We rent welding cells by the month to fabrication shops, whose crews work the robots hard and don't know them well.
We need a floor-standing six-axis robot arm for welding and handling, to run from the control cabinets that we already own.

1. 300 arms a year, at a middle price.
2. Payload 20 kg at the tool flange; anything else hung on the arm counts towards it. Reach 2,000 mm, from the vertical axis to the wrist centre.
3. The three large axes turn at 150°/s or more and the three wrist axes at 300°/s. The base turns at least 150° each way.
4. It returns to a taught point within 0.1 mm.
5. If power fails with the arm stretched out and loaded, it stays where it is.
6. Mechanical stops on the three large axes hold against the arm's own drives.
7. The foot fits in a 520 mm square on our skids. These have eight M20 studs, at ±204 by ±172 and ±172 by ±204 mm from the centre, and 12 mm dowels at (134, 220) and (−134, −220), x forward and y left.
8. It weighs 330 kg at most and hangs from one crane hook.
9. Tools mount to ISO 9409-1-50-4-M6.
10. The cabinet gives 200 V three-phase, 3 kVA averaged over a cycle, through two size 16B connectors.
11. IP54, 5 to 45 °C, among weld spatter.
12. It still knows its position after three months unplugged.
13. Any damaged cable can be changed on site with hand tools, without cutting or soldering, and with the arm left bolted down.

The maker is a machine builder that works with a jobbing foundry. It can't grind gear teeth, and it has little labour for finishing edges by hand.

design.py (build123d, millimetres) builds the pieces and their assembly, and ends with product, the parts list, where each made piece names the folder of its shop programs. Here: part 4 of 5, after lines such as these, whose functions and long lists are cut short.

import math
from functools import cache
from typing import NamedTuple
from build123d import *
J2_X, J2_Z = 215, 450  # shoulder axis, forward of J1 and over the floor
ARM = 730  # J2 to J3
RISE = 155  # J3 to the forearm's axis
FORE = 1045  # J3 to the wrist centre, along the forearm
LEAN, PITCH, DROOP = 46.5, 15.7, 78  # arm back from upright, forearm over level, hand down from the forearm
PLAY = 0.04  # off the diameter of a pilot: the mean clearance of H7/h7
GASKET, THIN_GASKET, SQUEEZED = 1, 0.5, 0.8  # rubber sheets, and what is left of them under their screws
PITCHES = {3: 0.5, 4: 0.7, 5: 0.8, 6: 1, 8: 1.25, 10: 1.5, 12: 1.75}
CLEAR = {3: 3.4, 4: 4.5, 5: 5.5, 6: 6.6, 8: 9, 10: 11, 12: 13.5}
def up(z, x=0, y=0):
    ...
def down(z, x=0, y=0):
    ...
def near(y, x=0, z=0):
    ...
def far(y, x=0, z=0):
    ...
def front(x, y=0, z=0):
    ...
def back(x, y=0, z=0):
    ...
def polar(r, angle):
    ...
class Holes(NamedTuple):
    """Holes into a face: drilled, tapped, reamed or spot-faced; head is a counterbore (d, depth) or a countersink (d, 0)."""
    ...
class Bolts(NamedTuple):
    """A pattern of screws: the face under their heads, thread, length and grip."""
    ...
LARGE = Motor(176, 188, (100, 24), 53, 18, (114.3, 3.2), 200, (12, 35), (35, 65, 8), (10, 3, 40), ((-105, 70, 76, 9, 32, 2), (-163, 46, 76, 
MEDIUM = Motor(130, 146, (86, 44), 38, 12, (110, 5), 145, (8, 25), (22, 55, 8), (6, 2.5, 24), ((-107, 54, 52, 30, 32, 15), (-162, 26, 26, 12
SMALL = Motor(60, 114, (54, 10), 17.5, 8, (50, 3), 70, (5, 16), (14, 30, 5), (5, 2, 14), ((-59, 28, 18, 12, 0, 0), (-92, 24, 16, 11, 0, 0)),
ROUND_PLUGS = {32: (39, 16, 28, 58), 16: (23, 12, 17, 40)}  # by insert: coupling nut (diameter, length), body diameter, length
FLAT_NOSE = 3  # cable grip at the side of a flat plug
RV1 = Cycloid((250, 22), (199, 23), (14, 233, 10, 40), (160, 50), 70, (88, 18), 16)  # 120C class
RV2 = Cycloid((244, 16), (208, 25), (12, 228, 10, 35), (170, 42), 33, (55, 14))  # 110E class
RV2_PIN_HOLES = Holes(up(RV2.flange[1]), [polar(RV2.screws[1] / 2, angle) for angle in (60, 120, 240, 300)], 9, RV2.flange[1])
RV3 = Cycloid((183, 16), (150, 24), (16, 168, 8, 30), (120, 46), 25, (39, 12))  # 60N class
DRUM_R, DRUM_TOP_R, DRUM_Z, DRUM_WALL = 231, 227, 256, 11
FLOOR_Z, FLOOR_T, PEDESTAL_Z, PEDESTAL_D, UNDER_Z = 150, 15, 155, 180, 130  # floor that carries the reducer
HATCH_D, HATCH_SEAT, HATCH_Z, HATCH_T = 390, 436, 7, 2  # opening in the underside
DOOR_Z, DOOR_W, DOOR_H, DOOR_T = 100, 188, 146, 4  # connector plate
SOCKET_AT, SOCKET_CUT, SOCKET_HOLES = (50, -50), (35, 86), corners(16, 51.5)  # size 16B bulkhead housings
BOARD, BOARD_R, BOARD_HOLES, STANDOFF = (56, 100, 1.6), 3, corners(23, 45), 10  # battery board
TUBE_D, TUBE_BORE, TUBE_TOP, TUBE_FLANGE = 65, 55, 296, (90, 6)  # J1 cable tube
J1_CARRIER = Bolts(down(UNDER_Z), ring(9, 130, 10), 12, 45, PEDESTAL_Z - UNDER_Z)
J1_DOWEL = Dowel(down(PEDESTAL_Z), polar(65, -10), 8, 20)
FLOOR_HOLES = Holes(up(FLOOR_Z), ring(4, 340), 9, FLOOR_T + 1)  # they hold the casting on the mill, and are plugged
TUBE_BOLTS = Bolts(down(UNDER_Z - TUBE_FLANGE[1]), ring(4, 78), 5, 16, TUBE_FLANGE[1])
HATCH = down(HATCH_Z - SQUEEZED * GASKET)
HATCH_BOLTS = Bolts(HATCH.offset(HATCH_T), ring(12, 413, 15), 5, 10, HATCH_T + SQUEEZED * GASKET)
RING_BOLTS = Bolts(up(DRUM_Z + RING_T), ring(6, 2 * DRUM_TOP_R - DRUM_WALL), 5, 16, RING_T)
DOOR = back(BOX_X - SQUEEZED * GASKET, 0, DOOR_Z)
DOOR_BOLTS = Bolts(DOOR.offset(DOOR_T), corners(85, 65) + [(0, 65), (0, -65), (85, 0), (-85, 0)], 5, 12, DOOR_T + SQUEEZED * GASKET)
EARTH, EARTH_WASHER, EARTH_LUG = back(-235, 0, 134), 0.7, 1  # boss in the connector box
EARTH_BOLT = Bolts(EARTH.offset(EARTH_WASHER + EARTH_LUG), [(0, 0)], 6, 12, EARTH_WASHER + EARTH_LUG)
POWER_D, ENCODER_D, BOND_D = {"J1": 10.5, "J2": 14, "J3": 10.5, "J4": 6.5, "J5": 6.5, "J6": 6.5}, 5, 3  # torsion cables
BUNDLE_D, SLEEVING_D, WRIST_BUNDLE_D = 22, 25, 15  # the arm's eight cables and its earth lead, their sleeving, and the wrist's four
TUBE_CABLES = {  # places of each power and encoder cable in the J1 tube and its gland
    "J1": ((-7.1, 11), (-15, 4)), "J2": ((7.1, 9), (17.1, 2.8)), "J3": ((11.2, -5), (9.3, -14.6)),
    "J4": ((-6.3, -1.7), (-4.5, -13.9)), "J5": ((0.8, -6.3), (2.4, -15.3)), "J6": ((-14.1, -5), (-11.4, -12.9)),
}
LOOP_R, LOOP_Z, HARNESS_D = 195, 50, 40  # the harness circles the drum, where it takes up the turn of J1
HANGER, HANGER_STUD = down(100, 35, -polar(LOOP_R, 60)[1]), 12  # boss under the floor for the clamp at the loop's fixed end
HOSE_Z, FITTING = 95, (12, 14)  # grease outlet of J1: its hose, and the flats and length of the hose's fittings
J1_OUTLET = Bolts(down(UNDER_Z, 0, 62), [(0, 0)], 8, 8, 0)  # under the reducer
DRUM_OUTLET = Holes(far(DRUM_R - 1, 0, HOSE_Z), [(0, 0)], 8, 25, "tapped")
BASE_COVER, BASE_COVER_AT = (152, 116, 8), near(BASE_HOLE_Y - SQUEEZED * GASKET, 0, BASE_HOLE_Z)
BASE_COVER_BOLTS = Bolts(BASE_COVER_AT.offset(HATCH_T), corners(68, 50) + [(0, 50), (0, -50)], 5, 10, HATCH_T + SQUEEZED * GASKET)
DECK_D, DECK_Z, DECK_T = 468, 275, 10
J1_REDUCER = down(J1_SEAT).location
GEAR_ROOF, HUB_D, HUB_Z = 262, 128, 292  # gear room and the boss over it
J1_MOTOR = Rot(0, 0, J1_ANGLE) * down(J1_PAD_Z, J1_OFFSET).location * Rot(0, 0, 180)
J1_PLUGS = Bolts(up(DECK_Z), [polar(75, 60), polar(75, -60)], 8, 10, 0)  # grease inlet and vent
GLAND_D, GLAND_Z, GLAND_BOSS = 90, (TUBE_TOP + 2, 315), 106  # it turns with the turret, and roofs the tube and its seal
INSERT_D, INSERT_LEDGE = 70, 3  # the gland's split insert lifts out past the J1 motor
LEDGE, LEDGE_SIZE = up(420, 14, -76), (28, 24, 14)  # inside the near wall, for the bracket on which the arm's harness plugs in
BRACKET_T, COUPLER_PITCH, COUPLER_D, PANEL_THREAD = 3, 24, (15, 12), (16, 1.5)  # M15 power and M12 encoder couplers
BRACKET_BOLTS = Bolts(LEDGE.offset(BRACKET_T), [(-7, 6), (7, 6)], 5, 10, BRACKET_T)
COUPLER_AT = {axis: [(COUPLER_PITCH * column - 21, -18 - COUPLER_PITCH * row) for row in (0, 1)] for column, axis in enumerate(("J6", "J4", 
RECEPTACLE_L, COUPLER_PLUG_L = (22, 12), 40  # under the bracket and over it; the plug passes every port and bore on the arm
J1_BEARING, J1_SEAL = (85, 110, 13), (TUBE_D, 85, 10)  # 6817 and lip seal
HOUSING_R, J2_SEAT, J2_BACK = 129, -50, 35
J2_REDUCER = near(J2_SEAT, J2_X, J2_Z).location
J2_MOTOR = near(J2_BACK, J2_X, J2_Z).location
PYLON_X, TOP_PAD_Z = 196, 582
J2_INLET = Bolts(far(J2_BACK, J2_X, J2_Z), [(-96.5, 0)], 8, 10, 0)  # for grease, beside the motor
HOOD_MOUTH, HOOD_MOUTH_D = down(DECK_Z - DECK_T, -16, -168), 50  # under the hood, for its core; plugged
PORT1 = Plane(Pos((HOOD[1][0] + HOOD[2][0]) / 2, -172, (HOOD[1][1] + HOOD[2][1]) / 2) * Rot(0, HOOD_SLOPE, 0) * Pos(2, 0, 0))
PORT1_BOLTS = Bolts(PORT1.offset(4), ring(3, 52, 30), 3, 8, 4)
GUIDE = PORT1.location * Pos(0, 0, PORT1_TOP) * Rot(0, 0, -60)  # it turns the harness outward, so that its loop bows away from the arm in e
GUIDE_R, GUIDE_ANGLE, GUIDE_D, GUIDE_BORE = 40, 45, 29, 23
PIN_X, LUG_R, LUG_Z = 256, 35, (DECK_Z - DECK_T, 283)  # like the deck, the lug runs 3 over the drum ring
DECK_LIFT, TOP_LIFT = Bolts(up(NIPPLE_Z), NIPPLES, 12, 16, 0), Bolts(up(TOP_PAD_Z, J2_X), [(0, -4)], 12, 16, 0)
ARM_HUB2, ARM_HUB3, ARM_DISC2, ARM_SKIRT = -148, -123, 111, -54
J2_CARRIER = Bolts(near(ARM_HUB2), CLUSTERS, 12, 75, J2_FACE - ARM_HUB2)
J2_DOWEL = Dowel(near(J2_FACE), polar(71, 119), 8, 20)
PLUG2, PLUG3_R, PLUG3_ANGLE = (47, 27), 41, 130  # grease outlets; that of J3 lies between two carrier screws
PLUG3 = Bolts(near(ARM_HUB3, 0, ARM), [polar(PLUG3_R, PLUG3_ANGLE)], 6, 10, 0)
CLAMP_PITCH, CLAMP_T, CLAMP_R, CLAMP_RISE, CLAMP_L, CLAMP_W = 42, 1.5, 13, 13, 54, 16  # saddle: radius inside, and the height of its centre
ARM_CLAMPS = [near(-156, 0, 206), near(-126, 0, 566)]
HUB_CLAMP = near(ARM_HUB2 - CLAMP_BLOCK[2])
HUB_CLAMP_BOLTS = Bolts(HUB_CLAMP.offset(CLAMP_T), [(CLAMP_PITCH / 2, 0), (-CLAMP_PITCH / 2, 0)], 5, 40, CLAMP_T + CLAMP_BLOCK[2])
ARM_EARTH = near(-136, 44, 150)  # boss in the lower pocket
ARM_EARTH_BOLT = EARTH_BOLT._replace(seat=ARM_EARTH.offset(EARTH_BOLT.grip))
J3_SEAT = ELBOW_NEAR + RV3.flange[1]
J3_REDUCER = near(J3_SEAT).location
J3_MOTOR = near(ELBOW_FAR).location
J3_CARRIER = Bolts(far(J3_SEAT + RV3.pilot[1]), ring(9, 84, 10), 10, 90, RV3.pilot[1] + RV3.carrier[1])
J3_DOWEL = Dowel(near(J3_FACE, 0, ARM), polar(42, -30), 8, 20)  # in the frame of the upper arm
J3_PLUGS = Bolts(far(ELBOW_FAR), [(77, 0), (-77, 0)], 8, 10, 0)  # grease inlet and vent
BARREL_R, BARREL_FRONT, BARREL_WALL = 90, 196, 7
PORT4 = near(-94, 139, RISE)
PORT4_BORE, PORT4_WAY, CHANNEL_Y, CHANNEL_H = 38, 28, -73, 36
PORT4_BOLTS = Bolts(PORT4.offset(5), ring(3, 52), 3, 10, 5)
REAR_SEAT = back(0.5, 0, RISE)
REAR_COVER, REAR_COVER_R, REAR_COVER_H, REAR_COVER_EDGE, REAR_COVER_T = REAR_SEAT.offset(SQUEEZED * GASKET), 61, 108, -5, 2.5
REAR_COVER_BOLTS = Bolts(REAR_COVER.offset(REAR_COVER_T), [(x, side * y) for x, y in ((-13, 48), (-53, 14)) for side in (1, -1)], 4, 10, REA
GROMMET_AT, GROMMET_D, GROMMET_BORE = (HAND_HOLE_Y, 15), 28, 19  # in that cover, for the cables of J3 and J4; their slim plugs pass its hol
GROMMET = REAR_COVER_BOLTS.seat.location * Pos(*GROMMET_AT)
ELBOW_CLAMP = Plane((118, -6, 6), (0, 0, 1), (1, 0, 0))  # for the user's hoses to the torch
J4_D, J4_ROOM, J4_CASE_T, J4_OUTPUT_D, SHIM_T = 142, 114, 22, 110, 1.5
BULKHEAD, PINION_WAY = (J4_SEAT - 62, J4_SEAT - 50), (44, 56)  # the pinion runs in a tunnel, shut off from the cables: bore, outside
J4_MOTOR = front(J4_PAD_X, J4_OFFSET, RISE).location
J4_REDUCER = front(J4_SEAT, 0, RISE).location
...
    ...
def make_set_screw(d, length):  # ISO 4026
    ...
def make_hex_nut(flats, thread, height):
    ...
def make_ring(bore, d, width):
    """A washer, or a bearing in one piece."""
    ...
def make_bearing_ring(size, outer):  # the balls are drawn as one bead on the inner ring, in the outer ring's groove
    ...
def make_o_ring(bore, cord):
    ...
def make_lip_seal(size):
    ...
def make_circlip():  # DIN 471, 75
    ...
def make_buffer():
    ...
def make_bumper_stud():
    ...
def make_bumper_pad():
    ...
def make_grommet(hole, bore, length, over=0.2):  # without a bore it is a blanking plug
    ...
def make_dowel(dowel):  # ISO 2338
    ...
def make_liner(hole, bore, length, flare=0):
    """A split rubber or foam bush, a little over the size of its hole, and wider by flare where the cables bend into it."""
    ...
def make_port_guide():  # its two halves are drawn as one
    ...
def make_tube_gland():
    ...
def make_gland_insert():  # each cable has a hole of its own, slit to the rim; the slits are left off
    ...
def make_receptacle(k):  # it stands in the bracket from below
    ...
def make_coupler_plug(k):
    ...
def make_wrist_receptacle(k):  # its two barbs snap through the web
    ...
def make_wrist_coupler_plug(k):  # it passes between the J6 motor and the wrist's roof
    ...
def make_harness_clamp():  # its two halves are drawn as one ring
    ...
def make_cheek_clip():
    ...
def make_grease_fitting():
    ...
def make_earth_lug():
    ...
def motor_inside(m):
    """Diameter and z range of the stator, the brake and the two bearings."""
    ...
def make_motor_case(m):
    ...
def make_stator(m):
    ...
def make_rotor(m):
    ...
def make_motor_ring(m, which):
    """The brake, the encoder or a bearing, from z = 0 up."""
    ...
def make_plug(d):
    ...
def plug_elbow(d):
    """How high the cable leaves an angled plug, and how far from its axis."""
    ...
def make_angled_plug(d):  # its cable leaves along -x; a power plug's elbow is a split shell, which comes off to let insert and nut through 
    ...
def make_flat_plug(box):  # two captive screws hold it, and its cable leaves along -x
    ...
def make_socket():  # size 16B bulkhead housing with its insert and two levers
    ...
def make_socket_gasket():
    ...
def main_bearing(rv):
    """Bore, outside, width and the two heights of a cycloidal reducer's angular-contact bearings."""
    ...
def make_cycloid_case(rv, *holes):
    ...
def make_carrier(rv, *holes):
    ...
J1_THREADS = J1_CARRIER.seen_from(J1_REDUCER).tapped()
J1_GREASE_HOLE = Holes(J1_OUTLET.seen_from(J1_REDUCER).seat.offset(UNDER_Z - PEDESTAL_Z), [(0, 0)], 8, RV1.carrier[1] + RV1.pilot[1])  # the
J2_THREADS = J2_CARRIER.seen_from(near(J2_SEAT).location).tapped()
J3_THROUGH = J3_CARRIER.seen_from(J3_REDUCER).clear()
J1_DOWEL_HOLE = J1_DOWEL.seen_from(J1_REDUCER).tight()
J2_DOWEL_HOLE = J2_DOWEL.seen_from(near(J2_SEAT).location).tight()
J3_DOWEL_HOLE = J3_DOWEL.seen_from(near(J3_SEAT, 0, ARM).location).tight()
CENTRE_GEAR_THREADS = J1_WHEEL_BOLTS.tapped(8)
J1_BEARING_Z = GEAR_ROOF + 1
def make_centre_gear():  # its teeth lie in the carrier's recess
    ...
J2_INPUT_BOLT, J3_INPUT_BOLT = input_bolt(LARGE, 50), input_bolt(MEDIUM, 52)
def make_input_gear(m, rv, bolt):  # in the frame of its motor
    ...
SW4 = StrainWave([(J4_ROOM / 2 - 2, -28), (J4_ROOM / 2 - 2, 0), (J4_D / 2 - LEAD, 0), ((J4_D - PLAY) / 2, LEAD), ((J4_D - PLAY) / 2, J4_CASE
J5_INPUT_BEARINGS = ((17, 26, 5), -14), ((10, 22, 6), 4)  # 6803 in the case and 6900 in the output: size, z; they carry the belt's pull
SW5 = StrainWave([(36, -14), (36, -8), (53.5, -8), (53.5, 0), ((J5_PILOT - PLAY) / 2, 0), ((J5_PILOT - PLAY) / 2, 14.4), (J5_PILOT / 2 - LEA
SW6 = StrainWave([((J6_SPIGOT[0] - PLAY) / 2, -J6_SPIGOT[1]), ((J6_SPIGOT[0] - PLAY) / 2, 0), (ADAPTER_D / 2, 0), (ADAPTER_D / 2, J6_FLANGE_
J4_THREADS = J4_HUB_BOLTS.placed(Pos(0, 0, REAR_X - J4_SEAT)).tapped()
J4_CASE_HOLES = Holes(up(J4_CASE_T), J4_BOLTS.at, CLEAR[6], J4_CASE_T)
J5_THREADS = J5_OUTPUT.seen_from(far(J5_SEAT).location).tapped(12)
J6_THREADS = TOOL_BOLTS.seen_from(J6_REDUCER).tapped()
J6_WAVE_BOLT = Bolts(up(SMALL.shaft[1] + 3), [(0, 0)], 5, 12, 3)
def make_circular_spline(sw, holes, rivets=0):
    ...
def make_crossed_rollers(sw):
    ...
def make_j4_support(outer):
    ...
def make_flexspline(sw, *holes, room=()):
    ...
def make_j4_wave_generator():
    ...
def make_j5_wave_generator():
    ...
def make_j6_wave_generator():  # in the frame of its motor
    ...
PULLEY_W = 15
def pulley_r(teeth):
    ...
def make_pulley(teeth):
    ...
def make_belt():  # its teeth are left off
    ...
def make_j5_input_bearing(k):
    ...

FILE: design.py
# ================================================================ where the pieces stand
SERVOS = {  # by frame size: the motor, and the axes that it drives
    180: (LARGE, {"J2": J2_MOTOR}),
    130: (MEDIUM, {"J1": J1_MOTOR, "J3": ELBOW * J3_MOTOR}),
    60: (SMALL, {"J4": ELBOW * J4_MOTOR, "J5": FOREARM * J5_MOTOR, "J6": WRIST * J6_MOTOR}),
}
MOTOR_AT = {axis: place for _, axes in SERVOS.values() for axis, place in axes.items()}
MOTOR_ON = {"J1": "turret", "J2": "turret", "J3": "elbow", "J4": "elbow", "J5": "forearm", "J6": "wrist"}
MOTOR_OF = {axis: motor for motor, axes in SERVOS.values() for axis in axes}
J3_UNIT, J4_UNIT, J5_UNIT, J6_UNIT = ELBOW * J3_REDUCER, ELBOW * J4_REDUCER, FOREARM * J5_REDUCER, WRIST * J6_REDUCER
CLAMPS = [*[UPPER * on.location for on in ARM_CLAMPS], ELBOW * ELBOW_CLAMP.location, UPPER * HUB_CLAMP.location]
LINED_CLAMPS = (1, 2, 4)
BUMPERS = [UPPER * seat.location for seat in BUMPER_SEATS]
COUPLERS = [[Pos(*pair[k], LEDGE.origin.Z + BRACKET_T) for pair in COUPLER_AT.values()] for k in (0, 1)]  # power, encoder
WRIST_COUPLERS = [[ELBOW * far(ANGLE.origin.Y, *pair[k]).location for pair in WRIST_COUPLER_AT.values()] for k in (0, 1)]
PULLEYS = [FOREARM * Plane((J5_MOTOR_X, PULLEY_Y, 0), (0, 0, -1), (0, -1, 0)).location, FOREARM * near(PULLEY_Y, FORE).location]
BOARD_AT = DOOR.location * down(-STANDOFF).location


def servo_places(frame, *parts):
    """Each motor of a frame size, or the named parts inside each."""
    motor, axes = SERVOS[frame]
    return [place * Pos(0, 0, z) for place in axes.values() for z in ([motor_inside(motor)[part][1] for part in parts] or [0])]


def seal_places(frame):
    motor = SERVOS[frame][0]
    return [place * down(motor.pilot[1]).location for place in servo_places(frame)]


def plug_places(*sockets):
    return [MOTOR_AT[axis] * MOTOR_OF[axis].socket(k).location for axis, k in sockets]


def along(frame, way):
    return list((frame * Pos(way)).position - frame.position)


def copies(piece, places):
    return [place * piece for place in places]


def many(name, count, first=1):
    return [f"{name}-{k}" for k in range(first, first + count)]


# ================================================================ harness
# It is three looms, each built and tested on the bench: the base's ends at the J1 and J2 motors and at the couplers in the turret,
# the arm's at the J3 and J4 motors and at the couplers in the elbow, and the wrist's at the J5 and J6 motors.
# A way is a list of corners: body, point and bend radius. It is clamped on the J2 axis, and runs straight over that of J3, so that it is slack in every other pose.
# J1 twists the 1,000 mm between the turret's gland and the clamp in the drum, and J4 the 630 mm between the elbow's couplers and the fork's bush.
# Under a bush or clamp the bundle is wrapped round and tight in foam tape; the tape is left off
FRAMES = {"base": Location(), "turret": Location(), "upper arm": UPPER, "elbow": ELBOW, "forearm": FOREARM, "wrist": WRIST}
BEND = 3.3  # least radius, in diameters
# Places (y, z) of each power and encoder cable: in the arm's bundle where it enters the elbow's cable room, in the elbow's grommet, and in J4.
ARM_BUNDLE, BOND_AT = {"J3": ((0.3, -5.7), (7.8, -3.4)), "J4": ((-7.4, -2), (8.3, 1.7)), "J5": ((0.4, 2.9), (3.9, 7.5)), "J6": ((-6, 4.3), (-1.7, 8.3))}, (7.6, 5.6)
REAR_BUNDLE = {"J3": ((0.5, -4), (6.3, 1.4)), "J4": ((-4.6, 3), (2.3, 4.6))}
WRIST_BUNDLE = {"J5": ((-3.3, -2), (-2.5, 3.8)), "J6": ((3.3, -2), (2.5, 3.8))}


def way(body, *points, radius=0, frame=None):
    return [(body, ((frame or FRAMES[body]) * Pos(point)).position, radius) for point in points]


def beside(trunk, offset):
    """The way of one cable in a bundle; offset is its place across the first leg."""
    legs = [(b[1] - a[1]).normalized() for a, b in zip(trunk, trunk[1:])]
    found = []
    for (body, point, radius), before, after in zip(trunk, [legs[0], *legs], [*legs, legs[-1]]):
        mitre, turn = offset.dot(after) / (1 + before.dot(after)), before.cross(after).length
        found.append((body, point + offset - before * mitre, radius - (offset.dot(after) / turn if turn > 1e-6 else 0)))
        offset -= (before + after) * mitre
    return found


def cable(d, corners, finish):
    """Rounds the corners of a way, in steps of 30 degrees at most."""
    legs = [(b[1] - a[1]).normalized() for a, b in zip(corners, corners[1:])]
    through = [(*corners[0][:2], legs[0])]
    for (body, point, radius), before, after in zip(corners[1:], legs, legs[1:]):
        angle, radius = before.get_angle(after), max(radius, BEND * d)
        inward, steps = before.cross(after).cross(before).normalized(), math.ceil(angle / 30)
        centre = point - before * radius * math.tan(math.radians(angle / 2)) + inward * radius
        for c, s in (polar(1, angle * k / steps) for k in range(steps + 1)):
            through.append((body, centre + (before * s - inward * c) * radius, before * c + inward * s))
    through.append((*corners[-1][:2], legs[-1]))
    return {"d": d, "finish": finish, "through": [[body, [round(v, 2) for v in point], [round(v, 4) for v in heading]] for body, point, heading in through]}


def coil(y, end):
    """Two wide turns in the idle journal and a narrow one through its flange, from under the J5 axis to this angle in the wrist."""
    start, (wide, narrow), (close, steep) = DROOP - 90, COIL_R, COIL_PITCH
    count = math.ceil((3 * 360 + end - start) / 60)
    step = (3 * 360 + end - start) / count
    found = []
    for k in range(count):
        turns = step * (k + 0.5) / 360
        r = wide + (narrow - wide) * min(max((turns - 1.2) / 0.8, 0), 1)
        x, z = polar(r / math.cos(math.radians(step / 2)), start + 360 * turns)
        found += way("forearm" if k < count / 3 else "wrist", (x, y - close * min(turns, 2) - steep * max(turns - 2, 0), z), radius=r - 3, frame=WRIST)
    return found

def harness(finish):
    pin_x, rear, panel = DOOR.origin.X - SOCKET_Z + 14, (GROMMET.position.Y, GROMMET.position.Z), LEDGE.origin.Z + BRACKET_T
    (hub, lower, upper), liner, wide = [on.origin.Y - CLAMP_RISE for on in (HUB_CLAMP, *ARM_CLAMPS)], CLAMP_W / 2 + 2, BEND * SLEEVING_D
    # Behind its clamp the loop has slack, so that the connector plate comes away far enough to change the cells.
    turns = [(0, 0), *[polar(LOOP_R, angle) for angle in (125, 60, 0, -60)], (-75, HANGER.origin.Y), (-75, -14)]
    loop = way("base", (0, 0, UNDER_Z), *[(*at, LOOP_Z) for at in turns], (-190, -14, LOOP_Z + 10), radius=62)
    guide = GUIDE * Pos(GUIDE_R, 0, 0) * Rot(0, GUIDE_ANGLE, 0) * Pos(-GUIDE_R, 0, 0)
    # The loop of J2 is 425 mm long, and its ends stay 200 to 220 mm apart.
    shoulder = [*way("turret", (0, 0, 41), radius=wide, frame=guide), *way("turret", (162, -270, 285), radius=wide), *way("turret", (0, hub, -223), radius=wide, frame=UPPER)]
    pocket = way("upper arm", (0, hub, 70), (0, lower, 165), radius=wide)
    elbow = [*way("upper arm", (0, upper, 610), radius=wide), *way("elbow", (0, -166, ARM + 100), radius=wide, frame=UPPER), *way("elbow", (PORT4.origin.X, -256, RISE), radius=wide)]
    trunk = [
        *way("turret", (-58, -60, panel + 60), (-58, -60, panel - 30), (-22, -63, 352), (-22, -63, 297), radius=35),
        *way("turret", (0, 0, -21), radius=30, frame=PORT1.location),
        *way("turret", (0, 0, GUIDE_R * math.tan(math.radians(GUIDE_ANGLE / 2))), radius=GUIDE_R, frame=GUIDE),
        *shoulder,
        *pocket,
        *way("upper arm", (0, lower, 226), (0, upper, 520), radius=60),
        *elbow,
        *way("elbow", (PORT4.origin.X, -90, RISE), (110, CHANNEL_Y, RISE), (92, CHANNEL_Y, RISE), radius=30),
    ]
    rear_trunk = way("elbow", (100, CHANNEL_Y, RISE - 8), (66, CHANNEL_Y + 2, RISE - 10), (24, *rear), (-40, *rear), radius=35)
    cheek_trunk = way("forearm", (780, 3, 0), (835, 10, -38), (891, 30, -39), (908, 72, -39), (945, 77, -COIL_R[0]), radius=25)

    def across(at):
        return Vector(along(ELBOW, (0, *at)))

    def from_base(axis, k):
        """From its pins, which lie in the order of the cables' heights, round the drum to the J1 tube."""
        ways = {name: beside(loop, Vector(pair[k]))[:0:-1] for name, pair in TUBE_CABLES.items()}
        pin = (SOCKET_AT[k] - 8, DOOR_Z - 36 + 14 * sorted(ways, key=lambda name: ways[name][0][1].Z).index(axis))
        return [*way("base", (pin_x, *pin), (pin_x + 30, *pin)), *ways[axis]]

    def from_turret(at, place, rise):
        """From its coupler over a bow into the arm's bundle, as far as the elbow's cable room."""
        (_, first, _), *rest = beside(trunk[::-1], across(place))[::-1]
        foot = panel + COUPLER_PLUG_L + 6.5
        return [*way("turret", (*at, foot), (*at, foot + rise), (first.X, first.Y, foot + rise)), *rest]

    def from_elbow(axis, k):
        """From its coupler into the sleeve that leads through J4."""
        (x, z), (y, over) = WRIST_COUPLER_AT[axis][k], WRIST_BUNDLE[axis][k]
        return [*way("elbow", (x, ANGLE.origin.Y + sum(WRIST_COUPLER_L[1:]), z), (x, y, z)), *way("forearm", (SLEEVE_X + 12, y, over))]

    def to_hand(k, end):
        (y, z), over = WRIST_BUNDLE["J6"][k], (POWER_D["J6"] + ENCODER_D + 0.5) / 2 * k
        cheek = beside(cheek_trunk, Vector(along(FOREARM, (0, 3 * (2 * k - 1), 0))))[1:-1]
        clip, top, low = FORK_Y + CLIP_SIZE[1] + POWER_D["J6"] / 2 + over, FORK_Y + 14 + over, -COIL_R[0]
        return [*way("forearm", (780 + 8 * k, y, z)), *cheek, *way("forearm", (945, clip, low), (977, clip, low), (1006, top, low)), *coil(top, end)]

    def into_plug(axis, k):
        """The last corner of a cable and its end."""
        (_, _, width, height, plug, socket), straight = MOTOR_OF[axis].boxes[k], 3.7 * cable_d(axis, k)
        z, nose = plug_elbow(plug) if socket else (height / 2, width / 2 + FLAT_NOSE)
        points = [(0, 0, ROUND_PLUGS[plug][3] + ahead) if axis == "J1" else (-nose - ahead, 0, z) for ahead in (23 if axis == "J6" else straight, 0)]
        return way(MOTOR_ON[axis], *points, frame=plug_places((axis, k))[0])

    # The corners of each power (0) and encoder (1) cable, from where it leaves its bundle to its motor.
    to_motor = {
        ("J1", 0): way("turret", (62, -100, -107), (74, -207, -107), frame=J1_MOTOR),
        ("J1", 1): way("turret", (40, -142, -162), frame=J1_MOTOR),
        ("J2", 0): way("turret", (1, 140, 352)),
        ("J2", 1): way("turret", (5, 100, 336), (40, 172, 332)),
        ("J3", 0): way("elbow", (-92, 65, 58), (-84, 157, -50)),
        ("J3", 1): way("elbow", (-78, 72, 50), (-75, 212, -60)),
        ("J4", 0): [],
        ("J4", 1): [],
        ("J5", 0): way("forearm", (772, *WRIST_BUNDLE["J5"][0]), (814, -3, 32)),
        ("J5", 1): way("forearm", (748, *WRIST_BUNDLE["J5"][1]), (822, 24, 29)),
        ("J6", 0): to_hand(0, 13),
        ("J6", 1): to_hand(1, 58),
    }
    cables = []
    for (axis, k), last in to_motor.items():
        d, base, end = cable_d(axis, k), from_base(axis, k), [*last, *into_plug(axis, k)]
        if axis not in COUPLER_AT:
            runs = [[*base, *way("turret", (*TUBE_CABLES[axis][k], {"J1": (432, 487), "J2": (370, 340)}[axis][k])), *end]]
        else:
            at, under = COUPLER_AT[axis][k], panel - RECEPTACLE_L[0]
            arm = from_turret(at, ARM_BUNDLE[axis][k], {"J3": (49, 44), "J4": (35, 33), "J5": (28, 22), "J6": (24, 21)}[axis][k])
            runs = [[*base, *way("turret", (*TUBE_CABLES[axis][k], GLAND_Z[1] + 24), (*at, under - 17), (*at, under))]]
            if axis in REAR_BUNDLE:
                runs.append([*arm[:-1], *beside(rear_trunk, across(REAR_BUNDLE[axis][k]))[1:], *end])
            else:
                x, z = WRIST_COUPLER_AT[axis][k]
                runs += [[*arm, *way("elbow", (x, CHANNEL_Y + 2, z), (x, ANGLE.origin.Y - WRIST_COUPLER_L[0], z))], [*from_elbow(axis, k), *end]]
        cables += [cable(d, corners, finish) for corners in runs]
    # Outside the castings the bundle runs in a spatter-proof sleeving that is wrapped round it, from each port to the nearest clamp.
    # The open leads to the motors of J1 to J4 and the cables at the turret's couplers are wrapped in the same sleeving; there it is left off.
    sleevings = [
        [*way("turret", (0, 0, 0), frame=guide), *shoulder, *way("upper arm", (0, hub, -liner))],
        [*way("upper arm", (0, hub, liner)), *pocket, *way("upper arm", (0, lower, ARM_CLAMPS[0].origin.Z - liner))],
        [*way("upper arm", (0, upper, ARM_CLAMPS[1].origin.Z + liner)), *elbow, *way("elbow", (0, 0, ELBOW_PORT[0][-1][1]), frame=ELBOW * PORT4.location)],
    ]
    lead = [(DOOR.origin.X + STANDOFF + BOARD[2], 0, DOOR_Z + 40), (pin_x + 34, 0, DOOR_Z + 40), (pin_x + 34, SOCKET_AT[1] + 8, DOOR_Z + 36), (pin_x, SOCKET_AT[1] + 8, DOOR_Z + 36)]
    lug = (EARTH.origin.X - EARTH_WASHER - 3.2, 0)
    earth = [(pin_x, SOCKET_AT[0] + 8, 130), (-274, SOCKET_AT[0] + 8, 130), (-268, 74, 178), (*lug, 180), (*lug, EARTH.origin.Z + 19)]
    # The arm's earth lead leaves the plug of J3's power coupler, and turns back to its lug behind the lower clamp.
    (x, y), boss = COUPLER_AT["J3"][0], ARM_EARTH.offset(EARTH_WASHER + 3.2).origin
    turn = [(-7.5, lower - 5.5, 222), (-16, -165, 246), (-12, -142, 256), (boss.X, boss.Y, 250), (boss.X, boss.Y, boss.Z + 19)]
    bond = [*from_turret((x, y - 6), BOND_AT, 36)[: -len(elbow) - 5], *way("upper arm", *turn)]
    outlet = J1_OUTLET.seat.origin.Y
    hose = [(0, outlet, UNDER_Z - FITTING[1]), (0, outlet, HOSE_Z), (0, DRUM_OUTLET.face.origin.Y - DRUM_OUTLET.depth - FITTING[1], HOSE_Z)]
    return [
        *cables, cable(ENCODER_D, way("base", *lead), "black rubber"), cable(4, way("base", *earth), "green plastic"), cable(BOND_D, bond, finish),
        *[cable(SLEEVING_D, corners, finish) for corners in sleevings], cable(6, way("base", *hose), "black plastic"),
    ]


if __name__ == "__main__":
    assembly = Compound(children=[
        Location() * make_base(),  # Base-1
        *copies(make_grommet(FLOOR_HOLES.d, 0, 8), FLOOR_HOLES.places()),  # Floor plug
        Pos(0, 0, DRUM_Z) * make_drum_ring(),  # Drum ring-1
        *copies(make_sunk_screw(5, 16), RING_BOLTS.places()),  # Drum ring screw
        down(HATCH_Z).location * make_bottom_gasket(),  # Bottom gasket-1
        HATCH.location * make_bottom_plate(),  # Bottom plate-1
        *copies(make_button_screw(5, 10), HATCH_BOLTS.places()),  # Bottom plate screw
        BASE_COVER_AT.offset(-SQUEEZED * GASKET).location * make_base_cover_gasket(),  # Base cover gasket-1
        BASE_COVER_AT.location * make_base_cover(),  # Base cover-1
        *copies(make_button_screw(5, 10), BASE_COVER_BOLTS.places()),  # Base cover screw
        DOOR.offset(-SQUEEZED * GASKET).location * make_connector_gasket(),  # Connector gasket-1
        DOOR.location * make_connector_plate(),  # Connector plate-1
        *copies(make_cap_screw(5, 12), DOOR_BOLTS.places()),  # Connector plate screw
        *copies(make_socket_gasket(), [DOOR.location * Pos(x, 0, DOOR_T) for x in SOCKET_AT]),  # Socket gasket
        DOOR.location * Pos(SOCKET_AT[0], 0, SOCKET_Z) * make_socket(),  # Power socket-1
        DOOR.location * Pos(SOCKET_AT[1], 0, SOCKET_Z) * make_socket(),  # Signal socket-1
        *copies(make_cap_screw(4, 10), SOCKET_BOLTS.places(DOOR.location)),  # Socket screw
        BOARD_AT * make_battery_board(),  # Battery board-1
        *copies(make_hex_nut(5.5, 3, STANDOFF), [BOARD_AT * Pos(x, y, -STANDOFF) for x, y in BOARD_HOLES]),  # Standoff
        *copies(make_ring(3, 7, GASKET), [DOOR.location * Pos(x, y, DOOR_T) for x, y in BOARD_HOLES]),  # Sealing washer
        *copies(make_button_screw(3, 8), Bolts(DOOR.offset(SOCKET_Z), BOARD_HOLES, 3, 8, SOCKET_Z).places()),  # Standoff screw
        *copies(make_button_screw(3, 6), Bolts(up(BOARD[2]), BOARD_HOLES, 3, 6, BOARD[2]).places(BOARD_AT)),  # Board screw
        Pos(0, 0, UNDER_Z) * make_cable_tube(),  # Cable tube-1
        *copies(make_cap_screw(5, 16), TUBE_BOLTS.places()),  # Cable tube screw
        down(UNDER_Z - TUBE_FLANGE[1]).location * make_grommet(TUBE_BORE, TUBE_BORE - 6, 12),  # Tube guard-1
        Pos(HANGER.origin.X, HANGER.origin.Y, LOOP_Z) * make_harness_clamp(),  # Harness clamp-1
        *copies(make_grease_fitting(), [J1_OUTLET.seat.location, near(DRUM_OUTLET.face.origin.Y - DRUM_OUTLET.depth, 0, HOSE_Z).location]),  # Grease fitting
        DRUM_OUTLET.places(1)[0] * make_set_screw(8, 8),  # J1 outlet plug-1
        *copies(make_ring(6.4, 11, EARTH_WASHER), [EARTH.location, UPPER * ARM_EARTH.location]),  # Earth washer
        *copies(make_earth_lug(), [EARTH.offset(EARTH_WASHER).location * Rot(0, 0, 180), UPPER * ARM_EARTH.offset(EARTH_WASHER).location]),  # Earth lug
        *copies(make_cap_screw(6, 12), EARTH_BOLT.places() + ARM_EARTH_BOLT.places(UPPER)),  # Earth screw
        Pos(0, 0, UNDER_Z + TUBE_GROOVE[0] + TUBE_GROOVE[1] / 2) * make_o_ring(61, 2.5),  # Cable tube O-ring-1
        J1_REDUCER * make_cycloid_case(RV1),  # J1 reducer case-1
        J1_REDUCER * make_carrier(RV1, J1_THREADS, J1_DOWEL_HOLE, J1_GREASE_HOLE),  # J1 reducer carrier-1
        *copies(make_ring(*main_bearing(RV1)[:3]), [J1_REDUCER * Pos(0, 0, z) for z in main_bearing(RV1)[3]]),  # J1 main bearing
        J1_REDUCER * Pos(0, 0, -6) * make_o_ring(194.2, 3),  # J1 case O-ring-1
        J1_REDUCER * Pos(0, 0, RV1.carrier[1] - 0.9) * make_o_ring(150, 3),  # J1 carrier O-ring-1
        *copies(make_cap_screw(10, 40), RV1.bolts().places(J1_REDUCER)),  # J1 case screw
        *copies(make_cap_screw(12, 45), J1_CARRIER.places()),  # J1 carrier screw
        J1_WHEEL_AT * make_centre_gear(),  # J1 centre gear-1
        J1_WHEEL_AT * make_j1_wheel(),  # J1 wheel-1
        *copies(make_cap_screw(6, 16), J1_WHEEL_BOLTS.places(J1_WHEEL_AT)),  # J1 wheel screw with thread lock
        Pos(0, 0, J1_BEARING_Z) * make_bearing_ring(J1_BEARING, False),  # J1 gear bearing inner ring-1
        Pos(0, 0, J1_BEARING_Z) * make_bearing_ring(J1_BEARING, True),  # J1 gear bearing outer ring-1
        J1_MOTOR * make_j1_pinion(),  # J1 pinion-1
        *copies(make_cap_screw(8, 40), J1_PINION_BOLT.places(J1_MOTOR)),  # J1 pinion screw with thread lock
        Location() * make_turret(),  # Turret-1
        Pos(0, 0, HUB_Z - J1_SEAL[2]) * make_lip_seal(J1_SEAL),  # J1 lip seal-1
        Pos(0, 0, GLAND_Z[0]) * make_tube_gland(),  # Tube gland-1
        Pos(0, 0, GLAND_Z[0] + INSERT_LEDGE) * make_gland_insert(),  # Gland insert-1
        Pos(0, 0, LEDGE.origin.Z) * make_coupler_bracket(),  # Coupler bracket-1
        *copies(make_cap_screw(5, 10), BRACKET_BOLTS.places()),  # Coupler bracket screw
        *copies(make_receptacle(0), COUPLERS[0]),  # Power receptacle
        *copies(make_receptacle(1), COUPLERS[1]),  # Encoder receptacle
        *copies(make_hex_nut(19, PANEL_THREAD[0], 4), COUPLERS[0] + COUPLERS[1]),  # Panel nut
        *copies(make_coupler_plug(0), [at * Pos(0, 0, RECEPTACLE_L[1]) for at in COUPLERS[0]]),  # Power coupler plug
        *copies(make_coupler_plug(1), [at * Pos(0, 0, RECEPTACLE_L[1]) for at in COUPLERS[1]]),  # Encoder coupler plug
        PIN_AT * make_stop_pin(),  # Stop pin-1
        PIN_AT * make_buffer(),  # Stop buffer-1
        Pos(PIN_X, 0, LUG_Z[1]) * make_ring(13, 37, 3),  # Stop washer-1
        *copies(make_cap_screw(12, 20), PIN_BOLT.places()),  # Stop screw
        PORT1.location * make_turret_port(),  # Turret port-1
        *copies(make_cap_screw(3, 8), PORT1_BOLTS.places()),  # Turret port screw
        GUIDE * make_port_guide(),  # Port guide-1
        HOOD_MOUTH.location * make_grommet(HOOD_MOUTH_D, 0, DECK_T),  # Core hole plug-1
        *copies(make_cap_screw(12, 16), DECK_LIFT.places() + TOP_LIFT.places()),  # Lifting point plug
        *copies(make_cap_screw(8, 10), J2_INLET.places()),  # J2 grease plug
        *copies(make_button_screw(8, 8), Bolts(up(TOP_PAD_Z - 5, J2_X), [(0, -33)], 8, 8, 0).places()),  # Gauge point plug
        J2_REDUCER * make_cycloid_case(RV2, RV2_PIN_HOLES),  # J2 reducer case-1
        UPPER * near(J2_SEAT).location * make_carrier(RV2, J2_THREADS, J2_DOWEL_HOLE),  # J2 reducer carrier-1
        *copies(make_ring(*main_bearing(RV2)[:3]), [J2_REDUCER * Pos(0, 0, z) for z in main_bearing(RV2)[3]]),  # J2 main bearing
        J2_REDUCER * Pos(0, 0, -6) * make_o_ring(203.2, 3),  # J2 case O-ring-1
        J2_REDUCER * Pos(0, 0, RV2.carrier[1] - 0.9) * make_o_ring(160, 3),  # J2 carrier O-ring-1
        *copies(make_cap_screw(10, 35), RV2.bolts().places(J2_REDUCER)),  # J2 case screw
        *copies(make_cap_screw(12, 75), J2_CARRIER.places(UPPER)),  # J2 carrier screw
        J2_MOTOR * make_input_gear(LARGE, RV2, J2_INPUT_BOLT),  # J2 input gear-1
        *copies(make_cap_screw(8, 70), J2_INPUT_BOLT.places(J2_MOTOR)),  # J2 input screw with thread lock
        UPPER * make_upper_arm(),  # Upper arm-1
        *copies(make_button_screw(6, 10), [UPPER * near(ARM_HUB2, *PLUG2).location, *PLUG3.places(UPPER)]),  # Hub plug
        *copies(make_liner(2 * CLAMP_R + 0.5, BUNDLE_D, CLAMP_W + 4), [CLAMPS[k - 1] * far(-CLAMP_W / 2 - 2, 0, CLAMP_RISE).location for k in LINED_CLAMPS]),  # Clamp liner
        *copies(make_cable_clamp(), CLAMPS),  # Cable clamp
        *copies(make_cap_screw(5, 10), [p for clamp in CLAMPS[:3] for p in clamp_bolts(up(0)).places(clamp)]),  # Clamp screw
        UPPER * near(ARM_HUB2).location * make_clamp_block(),  # Clamp block-1
        *copies(make_cap_screw(5, 40), HUB_CLAMP_BOLTS.places(UPPER)),  # Hub clamp screw
        *copies(make_bumper_stud(), BUMPERS),  # Bumper stud
        *copies(make_bumper_pad(), BUMPERS),  # Bumper pad
        J3_UNIT * make_cycloid_case(RV3),  # J3 reducer case-1
        UPPER * near(J3_SEAT, 0, ARM).location * make_carrier(RV3, J3_THROUGH, J3_DOWEL_HOLE),  # J3 reducer carrier-1
        *copies(make_ring(*main_bearing(RV3)[:3]), [J3_UNIT * Pos(0, 0, z) for z in main_bearing(RV3)[3]]),  # J3 main bearing
        J3_UNIT * Pos(0, 0, -6) * make_o_ring(145.2, 3),  # J3 case O-ring-1
        J3_UNIT * Pos(0, 0, RV3.carrier[1] - 0.9) * make_o_ring(110, 3),  # J3 carrier O-ring-1
        *copies(make_cap_screw(8, 30), RV3.bolts().places(J3_UNIT)),  # J3 case screw
        *copies(make_cap_screw(10, 90), J3_CARRIER.places(UPPER * Pos(0, 0, ARM))),  # J3 carrier screw
        MOTOR_AT["J3"] * make_input_gear(MEDIUM, RV3, J3_INPUT_BOLT),  # J3 input gear-1
        *copies(make_cap_screw(8, 70), J3_INPUT_BOLT.places(MOTOR_AT["J3"])),  # J3 input screw with thread lock
        ELBOW * make_elbow_housing(),  # Elbow housing-1
        ELBOW * PORT4.location * make_elbow_port(),  # Elbow port-1
        *copies(make_cap_screw(3, 10), PORT4_BOLTS.places(ELBOW)),  # Elbow port screw
        ELBOW * PORT4.offset(13).location * make_liner(PORT4_WAY, BUNDLE_D, 20, 2),  # Elbow port liner-1
        *copies(make_cap_screw(8, 10), J1_PLUGS.places() + J3_PLUGS.places(ELBOW) + J4_PLUGS.places(ELBOW)),  # Grease plug
        ELBOW * REAR_SEAT.location * make_elbow_gasket(),  # Elbow gasket-1
        ELBOW * REAR_COVER.location * make_elbow_cover(),  # Elbow cover-1
        *copies(make_cap_screw(4, 10), REAR_COVER_BOLTS.places(ELBOW)),  # Elbow cover screw
        ELBOW * GROMMET * make_grommet(GROMMET_D, GROMMET_BORE, 7),  # Cable grommet-1
        ELBOW * ANGLE.location * make_coupler_angle(),  # Coupler angle-1
        *copies(make_cap_screw(4, 10), ANGLE_BOLTS.places(ELBOW)),  # Coupler angle screw
        *copies(make_wrist_receptacle(0), WRIST_COUPLERS[0]),  # Wrist power receptacle
        *copies(make_wrist_receptacle(1), WRIST_COUPLERS[1]),  # Wrist encoder receptacle
        *copies(make_wrist_coupler_plug(0), [at * Pos(0, 0, WRIST_COUPLER_L[1]) for at in WRIST_COUPLERS[0]]),  # Wrist power coupler plug
        *copies(make_wrist_coupler_plug(1), [at * Pos(0, 0, WRIST_COUPLER_L[1]) for at in WRIST_COUPLERS[1]]),  # Wrist encoder coupler plug
        J4_UNIT * make_circular_spline(SW4, J4_CASE_HOLES),  # J4 circular spline-1
        J4_UNIT * Pos(0, 0, SW4.bearing[1]) * make_crossed_rollers(SW4),  # J4 crossed-roller bearing-1
        J4_UNIT * make_flexspline(SW4, J4_THREADS),  # J4 flexspline-1

        FOREARM * J4_SUPPORT_AT * Pos(0, 0, -SHIM_T) * make_j4_shim(),  # J4 shim-1
        FOREARM * J4_SUPPORT_AT * make_j4_support(False),  # J4 support bearing inner ring-1
        FOREARM * J4_SUPPORT_AT * make_j4_support(True),  # J4 support bearing outer ring-1
        *copies(make_cap_screw(6, 50), J4_BOLTS.places(J4_UNIT)),  # J4 case screw
        J4_UNIT * make_j4_wave_generator(),  # J4 wave generator-1
        ELBOW * J4_WHEEL_AT * make_j4_wheel(),  # J4 wheel-1
        *copies(make_cap_screw(3, 16), J4_WHEEL_BOLTS.places(ELBOW * J4_WHEEL_AT)),  # J4 wheel screw with thread lock
        MOTOR_AT["J4"] * make_j4_pinion(),  # J4 pinion-1
        MOTOR_AT["J4"] * J4_SET_SCREW.places()[0] * make_set_screw(4, 5),  # J4 set screw with thread lock-1
        MOTOR_AT["J4"] * Pos(0, 0, J4_BEARING_Z) * make_bearing_ring(J4_BEARING, False),  # J4 pinion bearing inner ring-1
        MOTOR_AT["J4"] * Pos(0, 0, J4_BEARING_Z) * make_bearing_ring(J4_BEARING, True),  # J4 pinion bearing outer ring-1
        ELBOW * back(BULKHEAD[1] - 1, 0, RISE).location * make_lip_seal(SLEEVE_SEAL),  # Sleeve lip seal-1
        ELBOW * front(BARREL_FRONT - J4_SEAL[2], 0, RISE).location * make_lip_seal(J4_SEAL),  # J4 lip seal-1
        FOREARM * J4_HUB_AT * make_j4_hub(),  # J4 hub-1
        *copies(make_cap_screw(5, 40), J4_HUB_BOLTS.places(FOREARM * J4_HUB_AT)),  # J4 hub screw
        FOREARM * front(SLEEVE_X).location * make_cable_sleeve(),  # Cable sleeve-1
        FOREARM * make_rear_forearm(),  # Rear forearm-1
        FOREARM * make_fork(),  # Fork-1
        *copies(make_cap_screw(6, 20), REAR_BOLTS.places(FOREARM) + MID_BOLTS.places(FOREARM)),  # Forearm screw
        FOREARM * FORK_BUSH.location * make_liner(2 * (TUBE_R - TUBE_WALL - 1) + 2, WRIST_BUNDLE_D, 30),  # Fork cable bush-1
        *copies(make_side_cover(), [FOREARM * cover for cover in COVERS]),  # Side cover
        *copies(make_cover_gasket(), [FOREARM * cover * Pos(0, 0, -COVER_GAP) for cover in COVERS]),  # Cover gasket
        *copies(make_cap_screw(4, 16), [p for cover in COVERS for p in COVER_BOLTS.places(FOREARM * cover)]),  # Cover screw
        FOREARM * MARK.location * make_zero_mark(),  # Zero mark-1
        *copies(make_cap_screw(4, 10), MARK_BOLTS.places(FOREARM)),  # Zero mark screw
        J5_UNIT * make_circular_spline(SW5, J5_BOLTS.clear()),  # J5 circular spline-1
        J5_UNIT * Pos(0, 0, SW5.bearing[1]) * make_crossed_rollers(SW5),  # J5 crossed-roller bearing-1
        WRIST * far(J5_SEAT).location * make_flexspline(SW5, J5_THREADS, room=J5_INPUT_BEARINGS[1][0][1:]),  # J5 flexspline-1
        J5_UNIT * Pos(0, 0, J5_INPUT_BEARINGS[0][1]) * make_j5_input_bearing(0),  # J5 input bearing-1
        J5_UNIT * Pos(0, 0, J5_INPUT_BEARINGS[1][1]) * make_j5_input_bearing(1),  # J5 pilot bearing-1
        *copies(make_cap_screw(4, 20), J5_BOLTS.places(J5_UNIT)),  # J5 case screw
        *copies(make_cap_screw(6, 16), J5_OUTPUT.places(WRIST)),  # J5 output screw
        J5_UNIT * make_j5_wave_generator(),  # J5 wave generator-1
        FOREARM * PLATE_AT * make_motor_plate(),  # Motor plate-1
        *copies(make_cap_screw(5, 16), PLATE_BOLTS.places(FOREARM)),  # Motor plate screw
        *copies(make_ring(5.3, 10, 1), [p * Pos(0, 0, -1) for p in PLATE_BOLTS.places(FOREARM)]),  # Motor plate washer
        FOREARM * JACK_AT * make_jack_block(),  # Jack block-1
        *copies(make_cap_screw(4, 20), JACK_BOLTS.places(FOREARM)),  # Jack block screw
        FOREARM * JACK_AT * JACK_THREAD.places(JACK_X + JACK_BLOCK[0] / 2 - PLATE_FRONT - 20)[0] * make_cap_screw(4, 20),  # Jack screw-1
        FOREARM * CLIP_AT.location * make_cheek_clip(),  # Cheek clip-1
        *copies(make_cap_screw(4, 10), CLIP_BOLT.places(FOREARM)),  # Cheek clip screw
        PULLEYS[0] * make_pulley(PULLEY_TEETH[0]),  # Motor pulley-1
        PULLEYS[1] * make_pulley(PULLEY_TEETH[1]),  # Reducer pulley-1
        *copies(make_set_screw(4, 6), [pulley * far(SMALL.shaft[0] / 2 + 6 - PLAY / 4, 0, PULLEY_W / 2).location for pulley in PULLEYS]),  # Pulley set screw with thread lock
        FOREARM * Plane((J5_MOTOR_X, PULLEY_Y - (PULLEY_W - BELT_W) / 2, 0), (0, 0, -1), (0, -1, 0)).location * make_belt(),  # Belt-1
        WRIST * make_wrist_body(),  # Wrist body-1
        WRIST * LID.location * make_lid_gasket(),  # Lid gasket-1
        WRIST * LID_AT * make_wrist_lid(),  # Wrist lid-1
        *copies(make_sunk_screw(3, 8), LID_BOLTS.places(WRIST)),  # Lid screw
        WRIST * JOURNAL * make_idle_journal(),  # Idle journal-1
        *copies(make_cap_screw(4, 14), JOURNAL_BOLTS.places(WRIST)),  # Journal screw
        FOREARM * near(IDLE_LIP + IDLE_SEAL[2], FORE).location * make_lip_seal(IDLE_SEAL),  # Wrist lip seal-1
        WRIST * JOURNAL * Pos(0, 0, JOURNAL_SHOULDER) * make_bearing_ring(IDLE_BEARING, False),  # Idle bearing inner ring-1
        WRIST * JOURNAL * Pos(0, 0, JOURNAL_SHOULDER) * make_bearing_ring(IDLE_BEARING, True),  # Idle bearing outer ring-1
        WRIST * JOURNAL * Pos(0, 0, CLIP_GROOVE[0]) * make_circlip(),  # Circlip-1
        WRIST * ADAPTER_AT * make_j6_adapter(),  # J6 adapter-1
        J6_UNIT * make_circular_spline(SW6, Holes(up(J6_FLANGE_T), J6_AT, CLEAR[4], J6_FLANGE_T), 20),  # J6 circular spline-1
        J6_UNIT * Pos(0, 0, SW6.bearing[1]) * make_crossed_rollers(SW6),  # J6 crossed-roller bearing-1
        J6_UNIT * make_flexspline(SW6, J6_THREADS, TOOL_DOWEL.seen_from(J6_REDUCER).tight(), room=(25, 13)),  # J6 flexspline-1
        *copies(make_cap_screw(4, 25), J6_LONG.places(WRIST)),  # J6 long screw
        *copies(make_cap_screw(4, 12), J6_SHORT.places(WRIST)),  # J6 short screw
        MOTOR_AT["J6"] * make_j6_wave_generator(),  # J6 wave generator-1
        *copies(make_cap_screw(5, 12), J6_WAVE_BOLT.places(MOTOR_AT["J6"])),  # J6 input screw with thread lock
        WRIST * TOOL_AT * make_tool_flange(),  # Tool flange-1
        *copies(make_cap_screw(4, 12), TOOL_BOLTS.places(WRIST)),  # Tool flange screw
        *copies(make_dowel(J1_DOWEL), [J1_DOWEL.place(), J2_DOWEL.place(UPPER), J3_DOWEL.place(UPPER)]),  # Carrier dowel
        *copies(make_dowel(TOOL_DOWEL), [REAR_DOWEL.place(FOREARM), MID_DOWEL.place(FOREARM), TOOL_DOWEL.place(WRIST)]),  # Flange dowel
        *copies(make_motor_case(LARGE), servo_places(180)),  # Servo 180 housing
        *copies(make_stator(LARGE), servo_places(180)),  # Servo 180 stator
        *copies(make_rotor(LARGE), servo_places(180)),  # Servo 180 rotor
        *copies(make_motor_ring(LARGE, "brake"), servo_places(180, "brake")),  # Servo 180 brake
        *copies(make_motor_ring(LARGE, "encoder"), servo_places(180, "encoder")),  # Servo 180 encoder
        *copies(make_motor_ring(LARGE, "front"), servo_places(180, "front", "rear")),  # Servo 180 bearing
        *copies(make_lip_seal(LARGE.oil_seal), seal_places(180)),  # Servo 180 oil seal
        *copies(make_o_ring(117, 3), [MOTOR_AT[axis] * Pos(0, 0, -0.3 * LARGE.cord) for axis in ["J2"]]),  # Servo 180 O-ring
        *copies(make_cap_screw(12, 35), [p for motor in servo_places(180) for p in LARGE.bolts().places(motor)]),  # Servo 180 screw
        *copies(make_motor_case(MEDIUM), servo_places(130)),  # Servo 130 housing
        *copies(make_stator(MEDIUM), servo_places(130)),  # Servo 130 stator
        *copies(make_rotor(MEDIUM), servo_places(130)),  # Servo 130 rotor
        *copies(make_motor_ring(MEDIUM, "brake"), servo_places(130, "brake")),  # Servo 130 brake
        *copies(make_motor_ring(MEDIUM, "encoder"), servo_places(130, "encoder")),  # Servo 130 encoder
        *copies(make_motor_ring(MEDIUM, "front"), servo_places(130, "front", "rear")),  # Servo 130 bearing
        *copies(make_lip_seal(MEDIUM.oil_seal), seal_places(130)),  # Servo 130 oil seal
        *copies(make_o_ring(113, 3), [MOTOR_AT[axis] * Pos(0, 0, -0.3 * MEDIUM.cord) for axis in ["J1", "J3"]]),  # Servo 130 O-ring
        *copies(make_cap_screw(8, 25), [p for motor in servo_places(130) for p in MEDIUM.bolts().places(motor)]),  # Servo 130 screw
        *copies(make_motor_case(SMALL), servo_places(60)),  # Servo 60 housing
        *copies(make_stator(SMALL), servo_places(60)),  # Servo 60 stator
        *copies(make_rotor(SMALL), servo_places(60)),  # Servo 60 rotor
        *copies(make_motor_ring(SMALL, "brake"), servo_places(60, "brake")),  # Servo 60 brake
        *copies(make_motor_ring(SMALL, "encoder"), servo_places(60, "encoder")),  # Servo 60 encoder
        *copies(make_motor_ring(SMALL, "front"), servo_places(60, "front", "rear")),  # Servo 60 bearing
        *copies(make_lip_seal(SMALL.oil_seal), seal_places(60)),  # Servo 60 oil seal
        *copies(make_o_ring(52, 2), [MOTOR_AT[axis] * Pos(0, 0, -0.3 * SMALL.cord) for axis in ["J4", "J6"]]),  # Servo 60 O-ring
        *copies(make_cap_screw(5, 16), [p for motor in servo_places(60) for p in SMALL.bolts().places(motor)]),  # Servo 60 screw
        plug_places(("J1", 0))[0] * make_plug(32),  # Power plug-1
        plug_places(("J1", 1))[0] * make_plug(16),  # Encoder plug-1
        *copies(make_angled_plug(32), plug_places(("J2", 0), ("J3", 0))),  # Angled power plug
        *copies(make_angled_plug(16), plug_places(("J2", 1), ("J3", 1))),  # Angled encoder plug
        *copies(make_flat_plug(SMALL.boxes[0]), plug_places(("J4", 0), ("J5", 0), ("J6", 0))),  # Wrist motor plug
        *copies(make_flat_plug(SMALL.boxes[1]), plug_places(("J4", 1), ("J5", 1), ("J6", 1))),  # Wrist encoder plug
    ])

    ORANGE, BLACK, DARK, STEEL, ZINC, RUBBER = "#e8701a paint", "#202020 paint", "blackened steel", "steel", "zinc steel", "black rubber"
    SERVO_NAME = {
        180: "AC servo motor, 180 frame, 3 kW, 19.1 N m, up to 3000 rpm, with shaft oil seal, 24 V brake 30 N m and 23-bit absolute encoder",
        130: "AC servo motor, 130 frame, 1.8 kW, 8.6 N m, up to 5000 rpm, with shaft oil seal, 24 V brake 16 N m and 23-bit absolute encoder",
        60: "AC servo motor, 60 frame, 400 W, 1.27 N m, up to 6500 rpm, with shaft oil seal, 24 V brake 1.5 N m and 23-bit absolute encoder",
    }
    # The reducers have the ratings, ratios and flange diameters of these types; their lengths and screw patterns are estimates
    J1_NAME = "hollow cycloidal reducer RV-120C, ratio 36.75, with main bearings and centre gear"  # its bearings take 3,920 N m; J2 at its peak asks 3,300
    J2_NAME = "cycloidal reducer RV-110E, ratio 81, with main bearings and input gear"
    J3_NAME = "cycloidal reducer RV-60N, ratio 121, with main bearings and input gear"
    J4_NAME = "hollow strain wave reducer SHG-32-50, size 32, ratio 50, with crossed-roller bearing"
    J5_NAME = "strain wave reducer CSG-25-50, size 25, ratio 50, with crossed-roller bearing and an input shaft on two ball bearings"
    J6_NAME = "strain wave reducer CSG-20-50, size 20, ratio 50, with crossed-roller bearing"
    J4_SUPPORT_NAME = "crossed-roller bearing with mounting holes, type SHF-32, 88 x 142 x 24.4, C 38 kN, C0 65 kN"
    BUMPER_NAME = "polyurethane bumper 25 x 10, 90 Shore A, on a steel plate with a stud M8x10"
    POWER_COUPLER, ENCODER_COUPLER = "sealed keyed power coupler M15, 7 poles, 630 V, 20 A, 40 A for 10 s", "sealed keyed and screened encoder coupler M12, 8 poles"
    WRIST_POWER_COUPLER, WRIST_ENCODER_COUPLER = "keyed latching connector, 3 mm pitch, 6 poles, 600 V, 8.5 A", "keyed latching connector, 3 mm pitch, 8 poles"

    def made(folder, material, finish):
        return {"folder": folder, "material": material, "finish": finish}

    def bought(name, grams, finish, **more):
        return {"bought": name, "grams": grams, "finish": finish, **more}

    def male(d, z0, z1):
        return {"male": True, "d": d, "pitch": PITCHES[d], "from": [0, 0, z0], "to": [0, 0, z1]}

    def panel_thread(outside, z0, z1):
        return [{"male": outside, "d": PANEL_THREAD[0], "pitch": PANEL_THREAD[1], "from": [0, 0, z0], "to": [0, 0, z1]}]

    def pulley_thread(k):
        root = pulley_r(PULLEY_TEETH[k]) - 2.5
        return Holes(far(root, 0, PULLEY_W / 2), [(0, 0)], 4, root - SMALL.shaft[0] / 2, "tapped").threads()

    pieces = {
        "Base": made("base", "ductile iron", BLACK),
        "Floor plug": bought("rubber blanking plug 9", 1, RUBBER, material="rubber NBR"),
        "Drum ring": made("drum_ring", "mild steel S235", ORANGE),
        "Drum ring screw": {"bought": "ISO10642 M5x16", "finish": DARK},
        "Bottom gasket": made("bottom_gasket", "rubber NBR", RUBBER),
        "Bottom plate": made("bottom_plate", "steel DC01", BLACK),
        "Bottom plate screw": {"bought": "ISO7380 M5x10", "finish": DARK},
        "Base cover gasket": made("base_cover_gasket", "rubber NBR", RUBBER),
        "Base cover": made("base_cover", "steel DC01", BLACK),
        "Base cover screw": {"bought": "ISO7380 M5x10", "finish": DARK},
        "Connector gasket": made("connector_gasket", "rubber NBR", RUBBER),
        "Connector plate": made("connector_plate", "mild steel S235", BLACK),
        "Connector plate screw": {"bought": "ISO4762 M5x12", "finish": DARK},
        "Socket gasket": bought("flat gasket for a 16B bulkhead housing", 2, RUBBER, material="rubber NBR"),
        "Power socket": bought("heavy-duty connector 16B, bulkhead housing, modular: 9 poles 40 A, 24 poles 10 A, 250 V, and earth", 330, BLACK),
        "Signal socket": bought("heavy-duty connector 16B, bulkhead housing, 40 poles 10 A 250 V and screen", 310, BLACK),
        "Socket screw": {"bought": "ISO4762 M4x10", "finish": DARK},
        "Battery board": made("battery_board", "FR4", "green plastic"),
        "Standoff": bought("hexagon standoff M3x10, tapped through", 2, "brass", threads=Holes(up(STANDOFF), [(0, 0)], 3, STANDOFF, "tapped").threads()),
        "Sealing washer": bought("rubber sealing washer M3, 3 x 7 x 1", 0.1, RUBBER, material="rubber NBR"),
        "Standoff screw": {"bought": "ISO7380 M3x8", "finish": DARK},
        "Board screw": {"bought": "ISO7380 M3x6", "finish": DARK},
        "Cable tube": made("cable_tube", "steel C45", DARK),
        "Cable tube screw": {"bought": "ISO4762 M5x16", "finish": DARK},
        "Tube gland": bought("rubber sealing ring 90 x 70 x 17 with a ledge", 65, RUBBER, material="rubber NBR"),
        "Gland insert": bought("split rubber multiple-cable sealing insert 70 x 14, twelve slit holes", 58, RUBBER, material="rubber NBR"),
        "Coupler bracket": made("coupler_bracket", "mild steel S235", ZINC),
        "Coupler bracket screw": {"bought": "ISO4762 M5x10", "finish": DARK},
        "Power receptacle": bought(f"panel receptacle of a {POWER_COUPLER}", 24, STEEL, threads=panel_thread(True, -BRACKET_T, 6)),
        "Encoder receptacle": bought(f"panel receptacle of a {ENCODER_COUPLER}", 20, STEEL, threads=panel_thread(True, -BRACKET_T, 6)),
        "Panel nut": bought("panel nut M16x1.5, 19 across flats", 4, STEEL, threads=panel_thread(False, 4, 0)),
        "Power coupler plug": bought(f"cable plug of a {POWER_COUPLER}", 18, "black plastic", material="PA6-GF30"),
        "Encoder coupler plug": bought(f"cable plug of a {ENCODER_COUPLER}", 12, "black plastic", material="PA6-GF30"),
        "Harness clamp": bought("rubber-lined pipe clamp 40 with M8 stud", 60, ZINC, threads=[male(8, HANGER.origin.Z - LOOP_Z + HANGER_STUD, HARNESS_D / 2 + 6)]),
        "Grease fitting": bought("push-in fitting M8 for 6 mm grease hose", 12, "brass", material="brass C360", threads=[male(8, 0, -J1_OUTLET.length)]),
        "J1 outlet plug": {"bought": "ISO4026 M8x8", "finish": DARK},
        "Tube guard": bought("open rubber grommet 55 x 49 x 12", 9, RUBBER, material="rubber NBR"),
        "Earth washer": bought("serrated lock washer DIN 6798 A 6.4", 0.4, ZINC),
        "Earth lug": bought("ring terminal M6, 4 mm2", 2, "copper", material="copper"),
        "Earth screw": {"bought": "ISO4762 M6x12", "finish": ZINC},
        "Cable tube O-ring": {"bought": "ORING 61x2.5", "material": "rubber NBR"},
        "J1 reducer case": bought(J1_NAME, 7500, DARK),
        "J1 reducer carrier": bought(J1_NAME, 11000, STEEL, threads=J1_THREADS.threads()),
        "J1 main bearing": bought(J1_NAME, 900, STEEL),
        "J1 case O-ring": {"bought": "ORING 194.2x3", "material": "rubber NBR"},
        "J1 carrier O-ring": {"bought": "ORING 150x3", "material": "rubber NBR"},
        "J1 case screw": {"bought": "ISO4762 M10x40", "finish": DARK},
        "J1 carrier screw": {"bought": "ISO4762 M12x45", "finish": DARK},
        "J1 centre gear": bought(J1_NAME, 1600, STEEL, threads=CENTRE_GEAR_THREADS.threads()),
        "J1 wheel": made("j1_wheel", "case-hardening steel 16MnCr5", STEEL),
        "J1 wheel screw with thread lock": {"bought": "ISO4762 M6x16", "finish": DARK},
        "J1 gear bearing inner ring": bought("ball bearing 6817, 85 x 110 x 13", 94, STEEL),
        "J1 gear bearing outer ring": bought("ball bearing 6817, 85 x 110 x 13", 176, STEEL),
        "J1 pinion": made("j1_pinion", "case-hardening steel 16MnCr5", STEEL),
        "J1 pinion screw with thread lock": {"bought": "ISO4762 M8x40", "finish": DARK},
        "Turret": made("turret", "ductile iron", ORANGE),
        "J1 lip seal": bought("rotary lip seal 65 x 85 x 10 FKM", 40, RUBBER, material="rubber FKM"),
        "Stop pin": made("stop_pin", "steel C45", ORANGE),
        "Stop buffer": bought("polyurethane buffer cap 32 x 37, bore 19", 24, "#e8701a plastic", material="TPU"),
        "Stop washer": bought("large washer ISO 7093 M12", 22, ORANGE),
        "Stop screw": {"bought": "ISO4762 M12x20", "finish": ORANGE},
        "Turret port": made("turret_port", "aluminium 6061-T6", ORANGE),
        "Turret port screw": {"bought": "ISO4762 M3x8", "finish": ORANGE},
        "Port guide": bought("split 45 degree conduit elbow, bore 23, push-in spigot 31", 18, "#e8701a plastic", material="PA6"),
        "Core hole plug": bought("rubber blanking plug 50", 28, RUBBER, material="rubber NBR"),
        "Lifting point plug": {"bought": "ISO4762 M12x16", "finish": ORANGE},
        "J2 grease plug": {"bought": "ISO4762 M8x10", "finish": ORANGE},
        "Gauge point plug": {"bought": "ISO7380 M8x8", "finish": ORANGE},
        "J2 reducer case": bought(J2_NAME, 6000, ORANGE),
        "J2 reducer carrier": bought(J2_NAME, 9800, STEEL, threads=J2_THREADS.threads()),
        "J2 main bearing": bought(J2_NAME, 750, STEEL),
        "J2 case O-ring": {"bought": "ORING 203.2x3", "material": "rubber NBR"},
        "J2 carrier O-ring": {"bought": "ORING 160x3", "material": "rubber NBR"},
        "J2 case screw": {"bought": "ISO4762 M10x35", "finish": ORANGE},
        "J2 carrier screw": {"bought": "ISO4762 M12x75", "finish": ORANGE},
        "J2 input gear": bought(J2_NAME, 600, STEEL),
        "J2 input screw with thread lock": {"bought": "ISO4762 M8x70", "finish": DARK},
        "Upper arm": made("upper_arm", "ductile iron", ORANGE),
        "Hub plug": {"bought": "ISO7380 M6x10", "finish": ORANGE},
        "Clamp liner": bought("split rubber cable bush 27 x 22 x 20", 5, RUBBER, material="rubber NBR"),
        "Cable clamp": made("cable_clamp", "steel DC01", ORANGE),
        "Clamp screw": {"bought": "ISO4762 M5x10", "finish": ORANGE},
        "Clamp block": made("clamp_block", "mild steel S235", ORANGE),
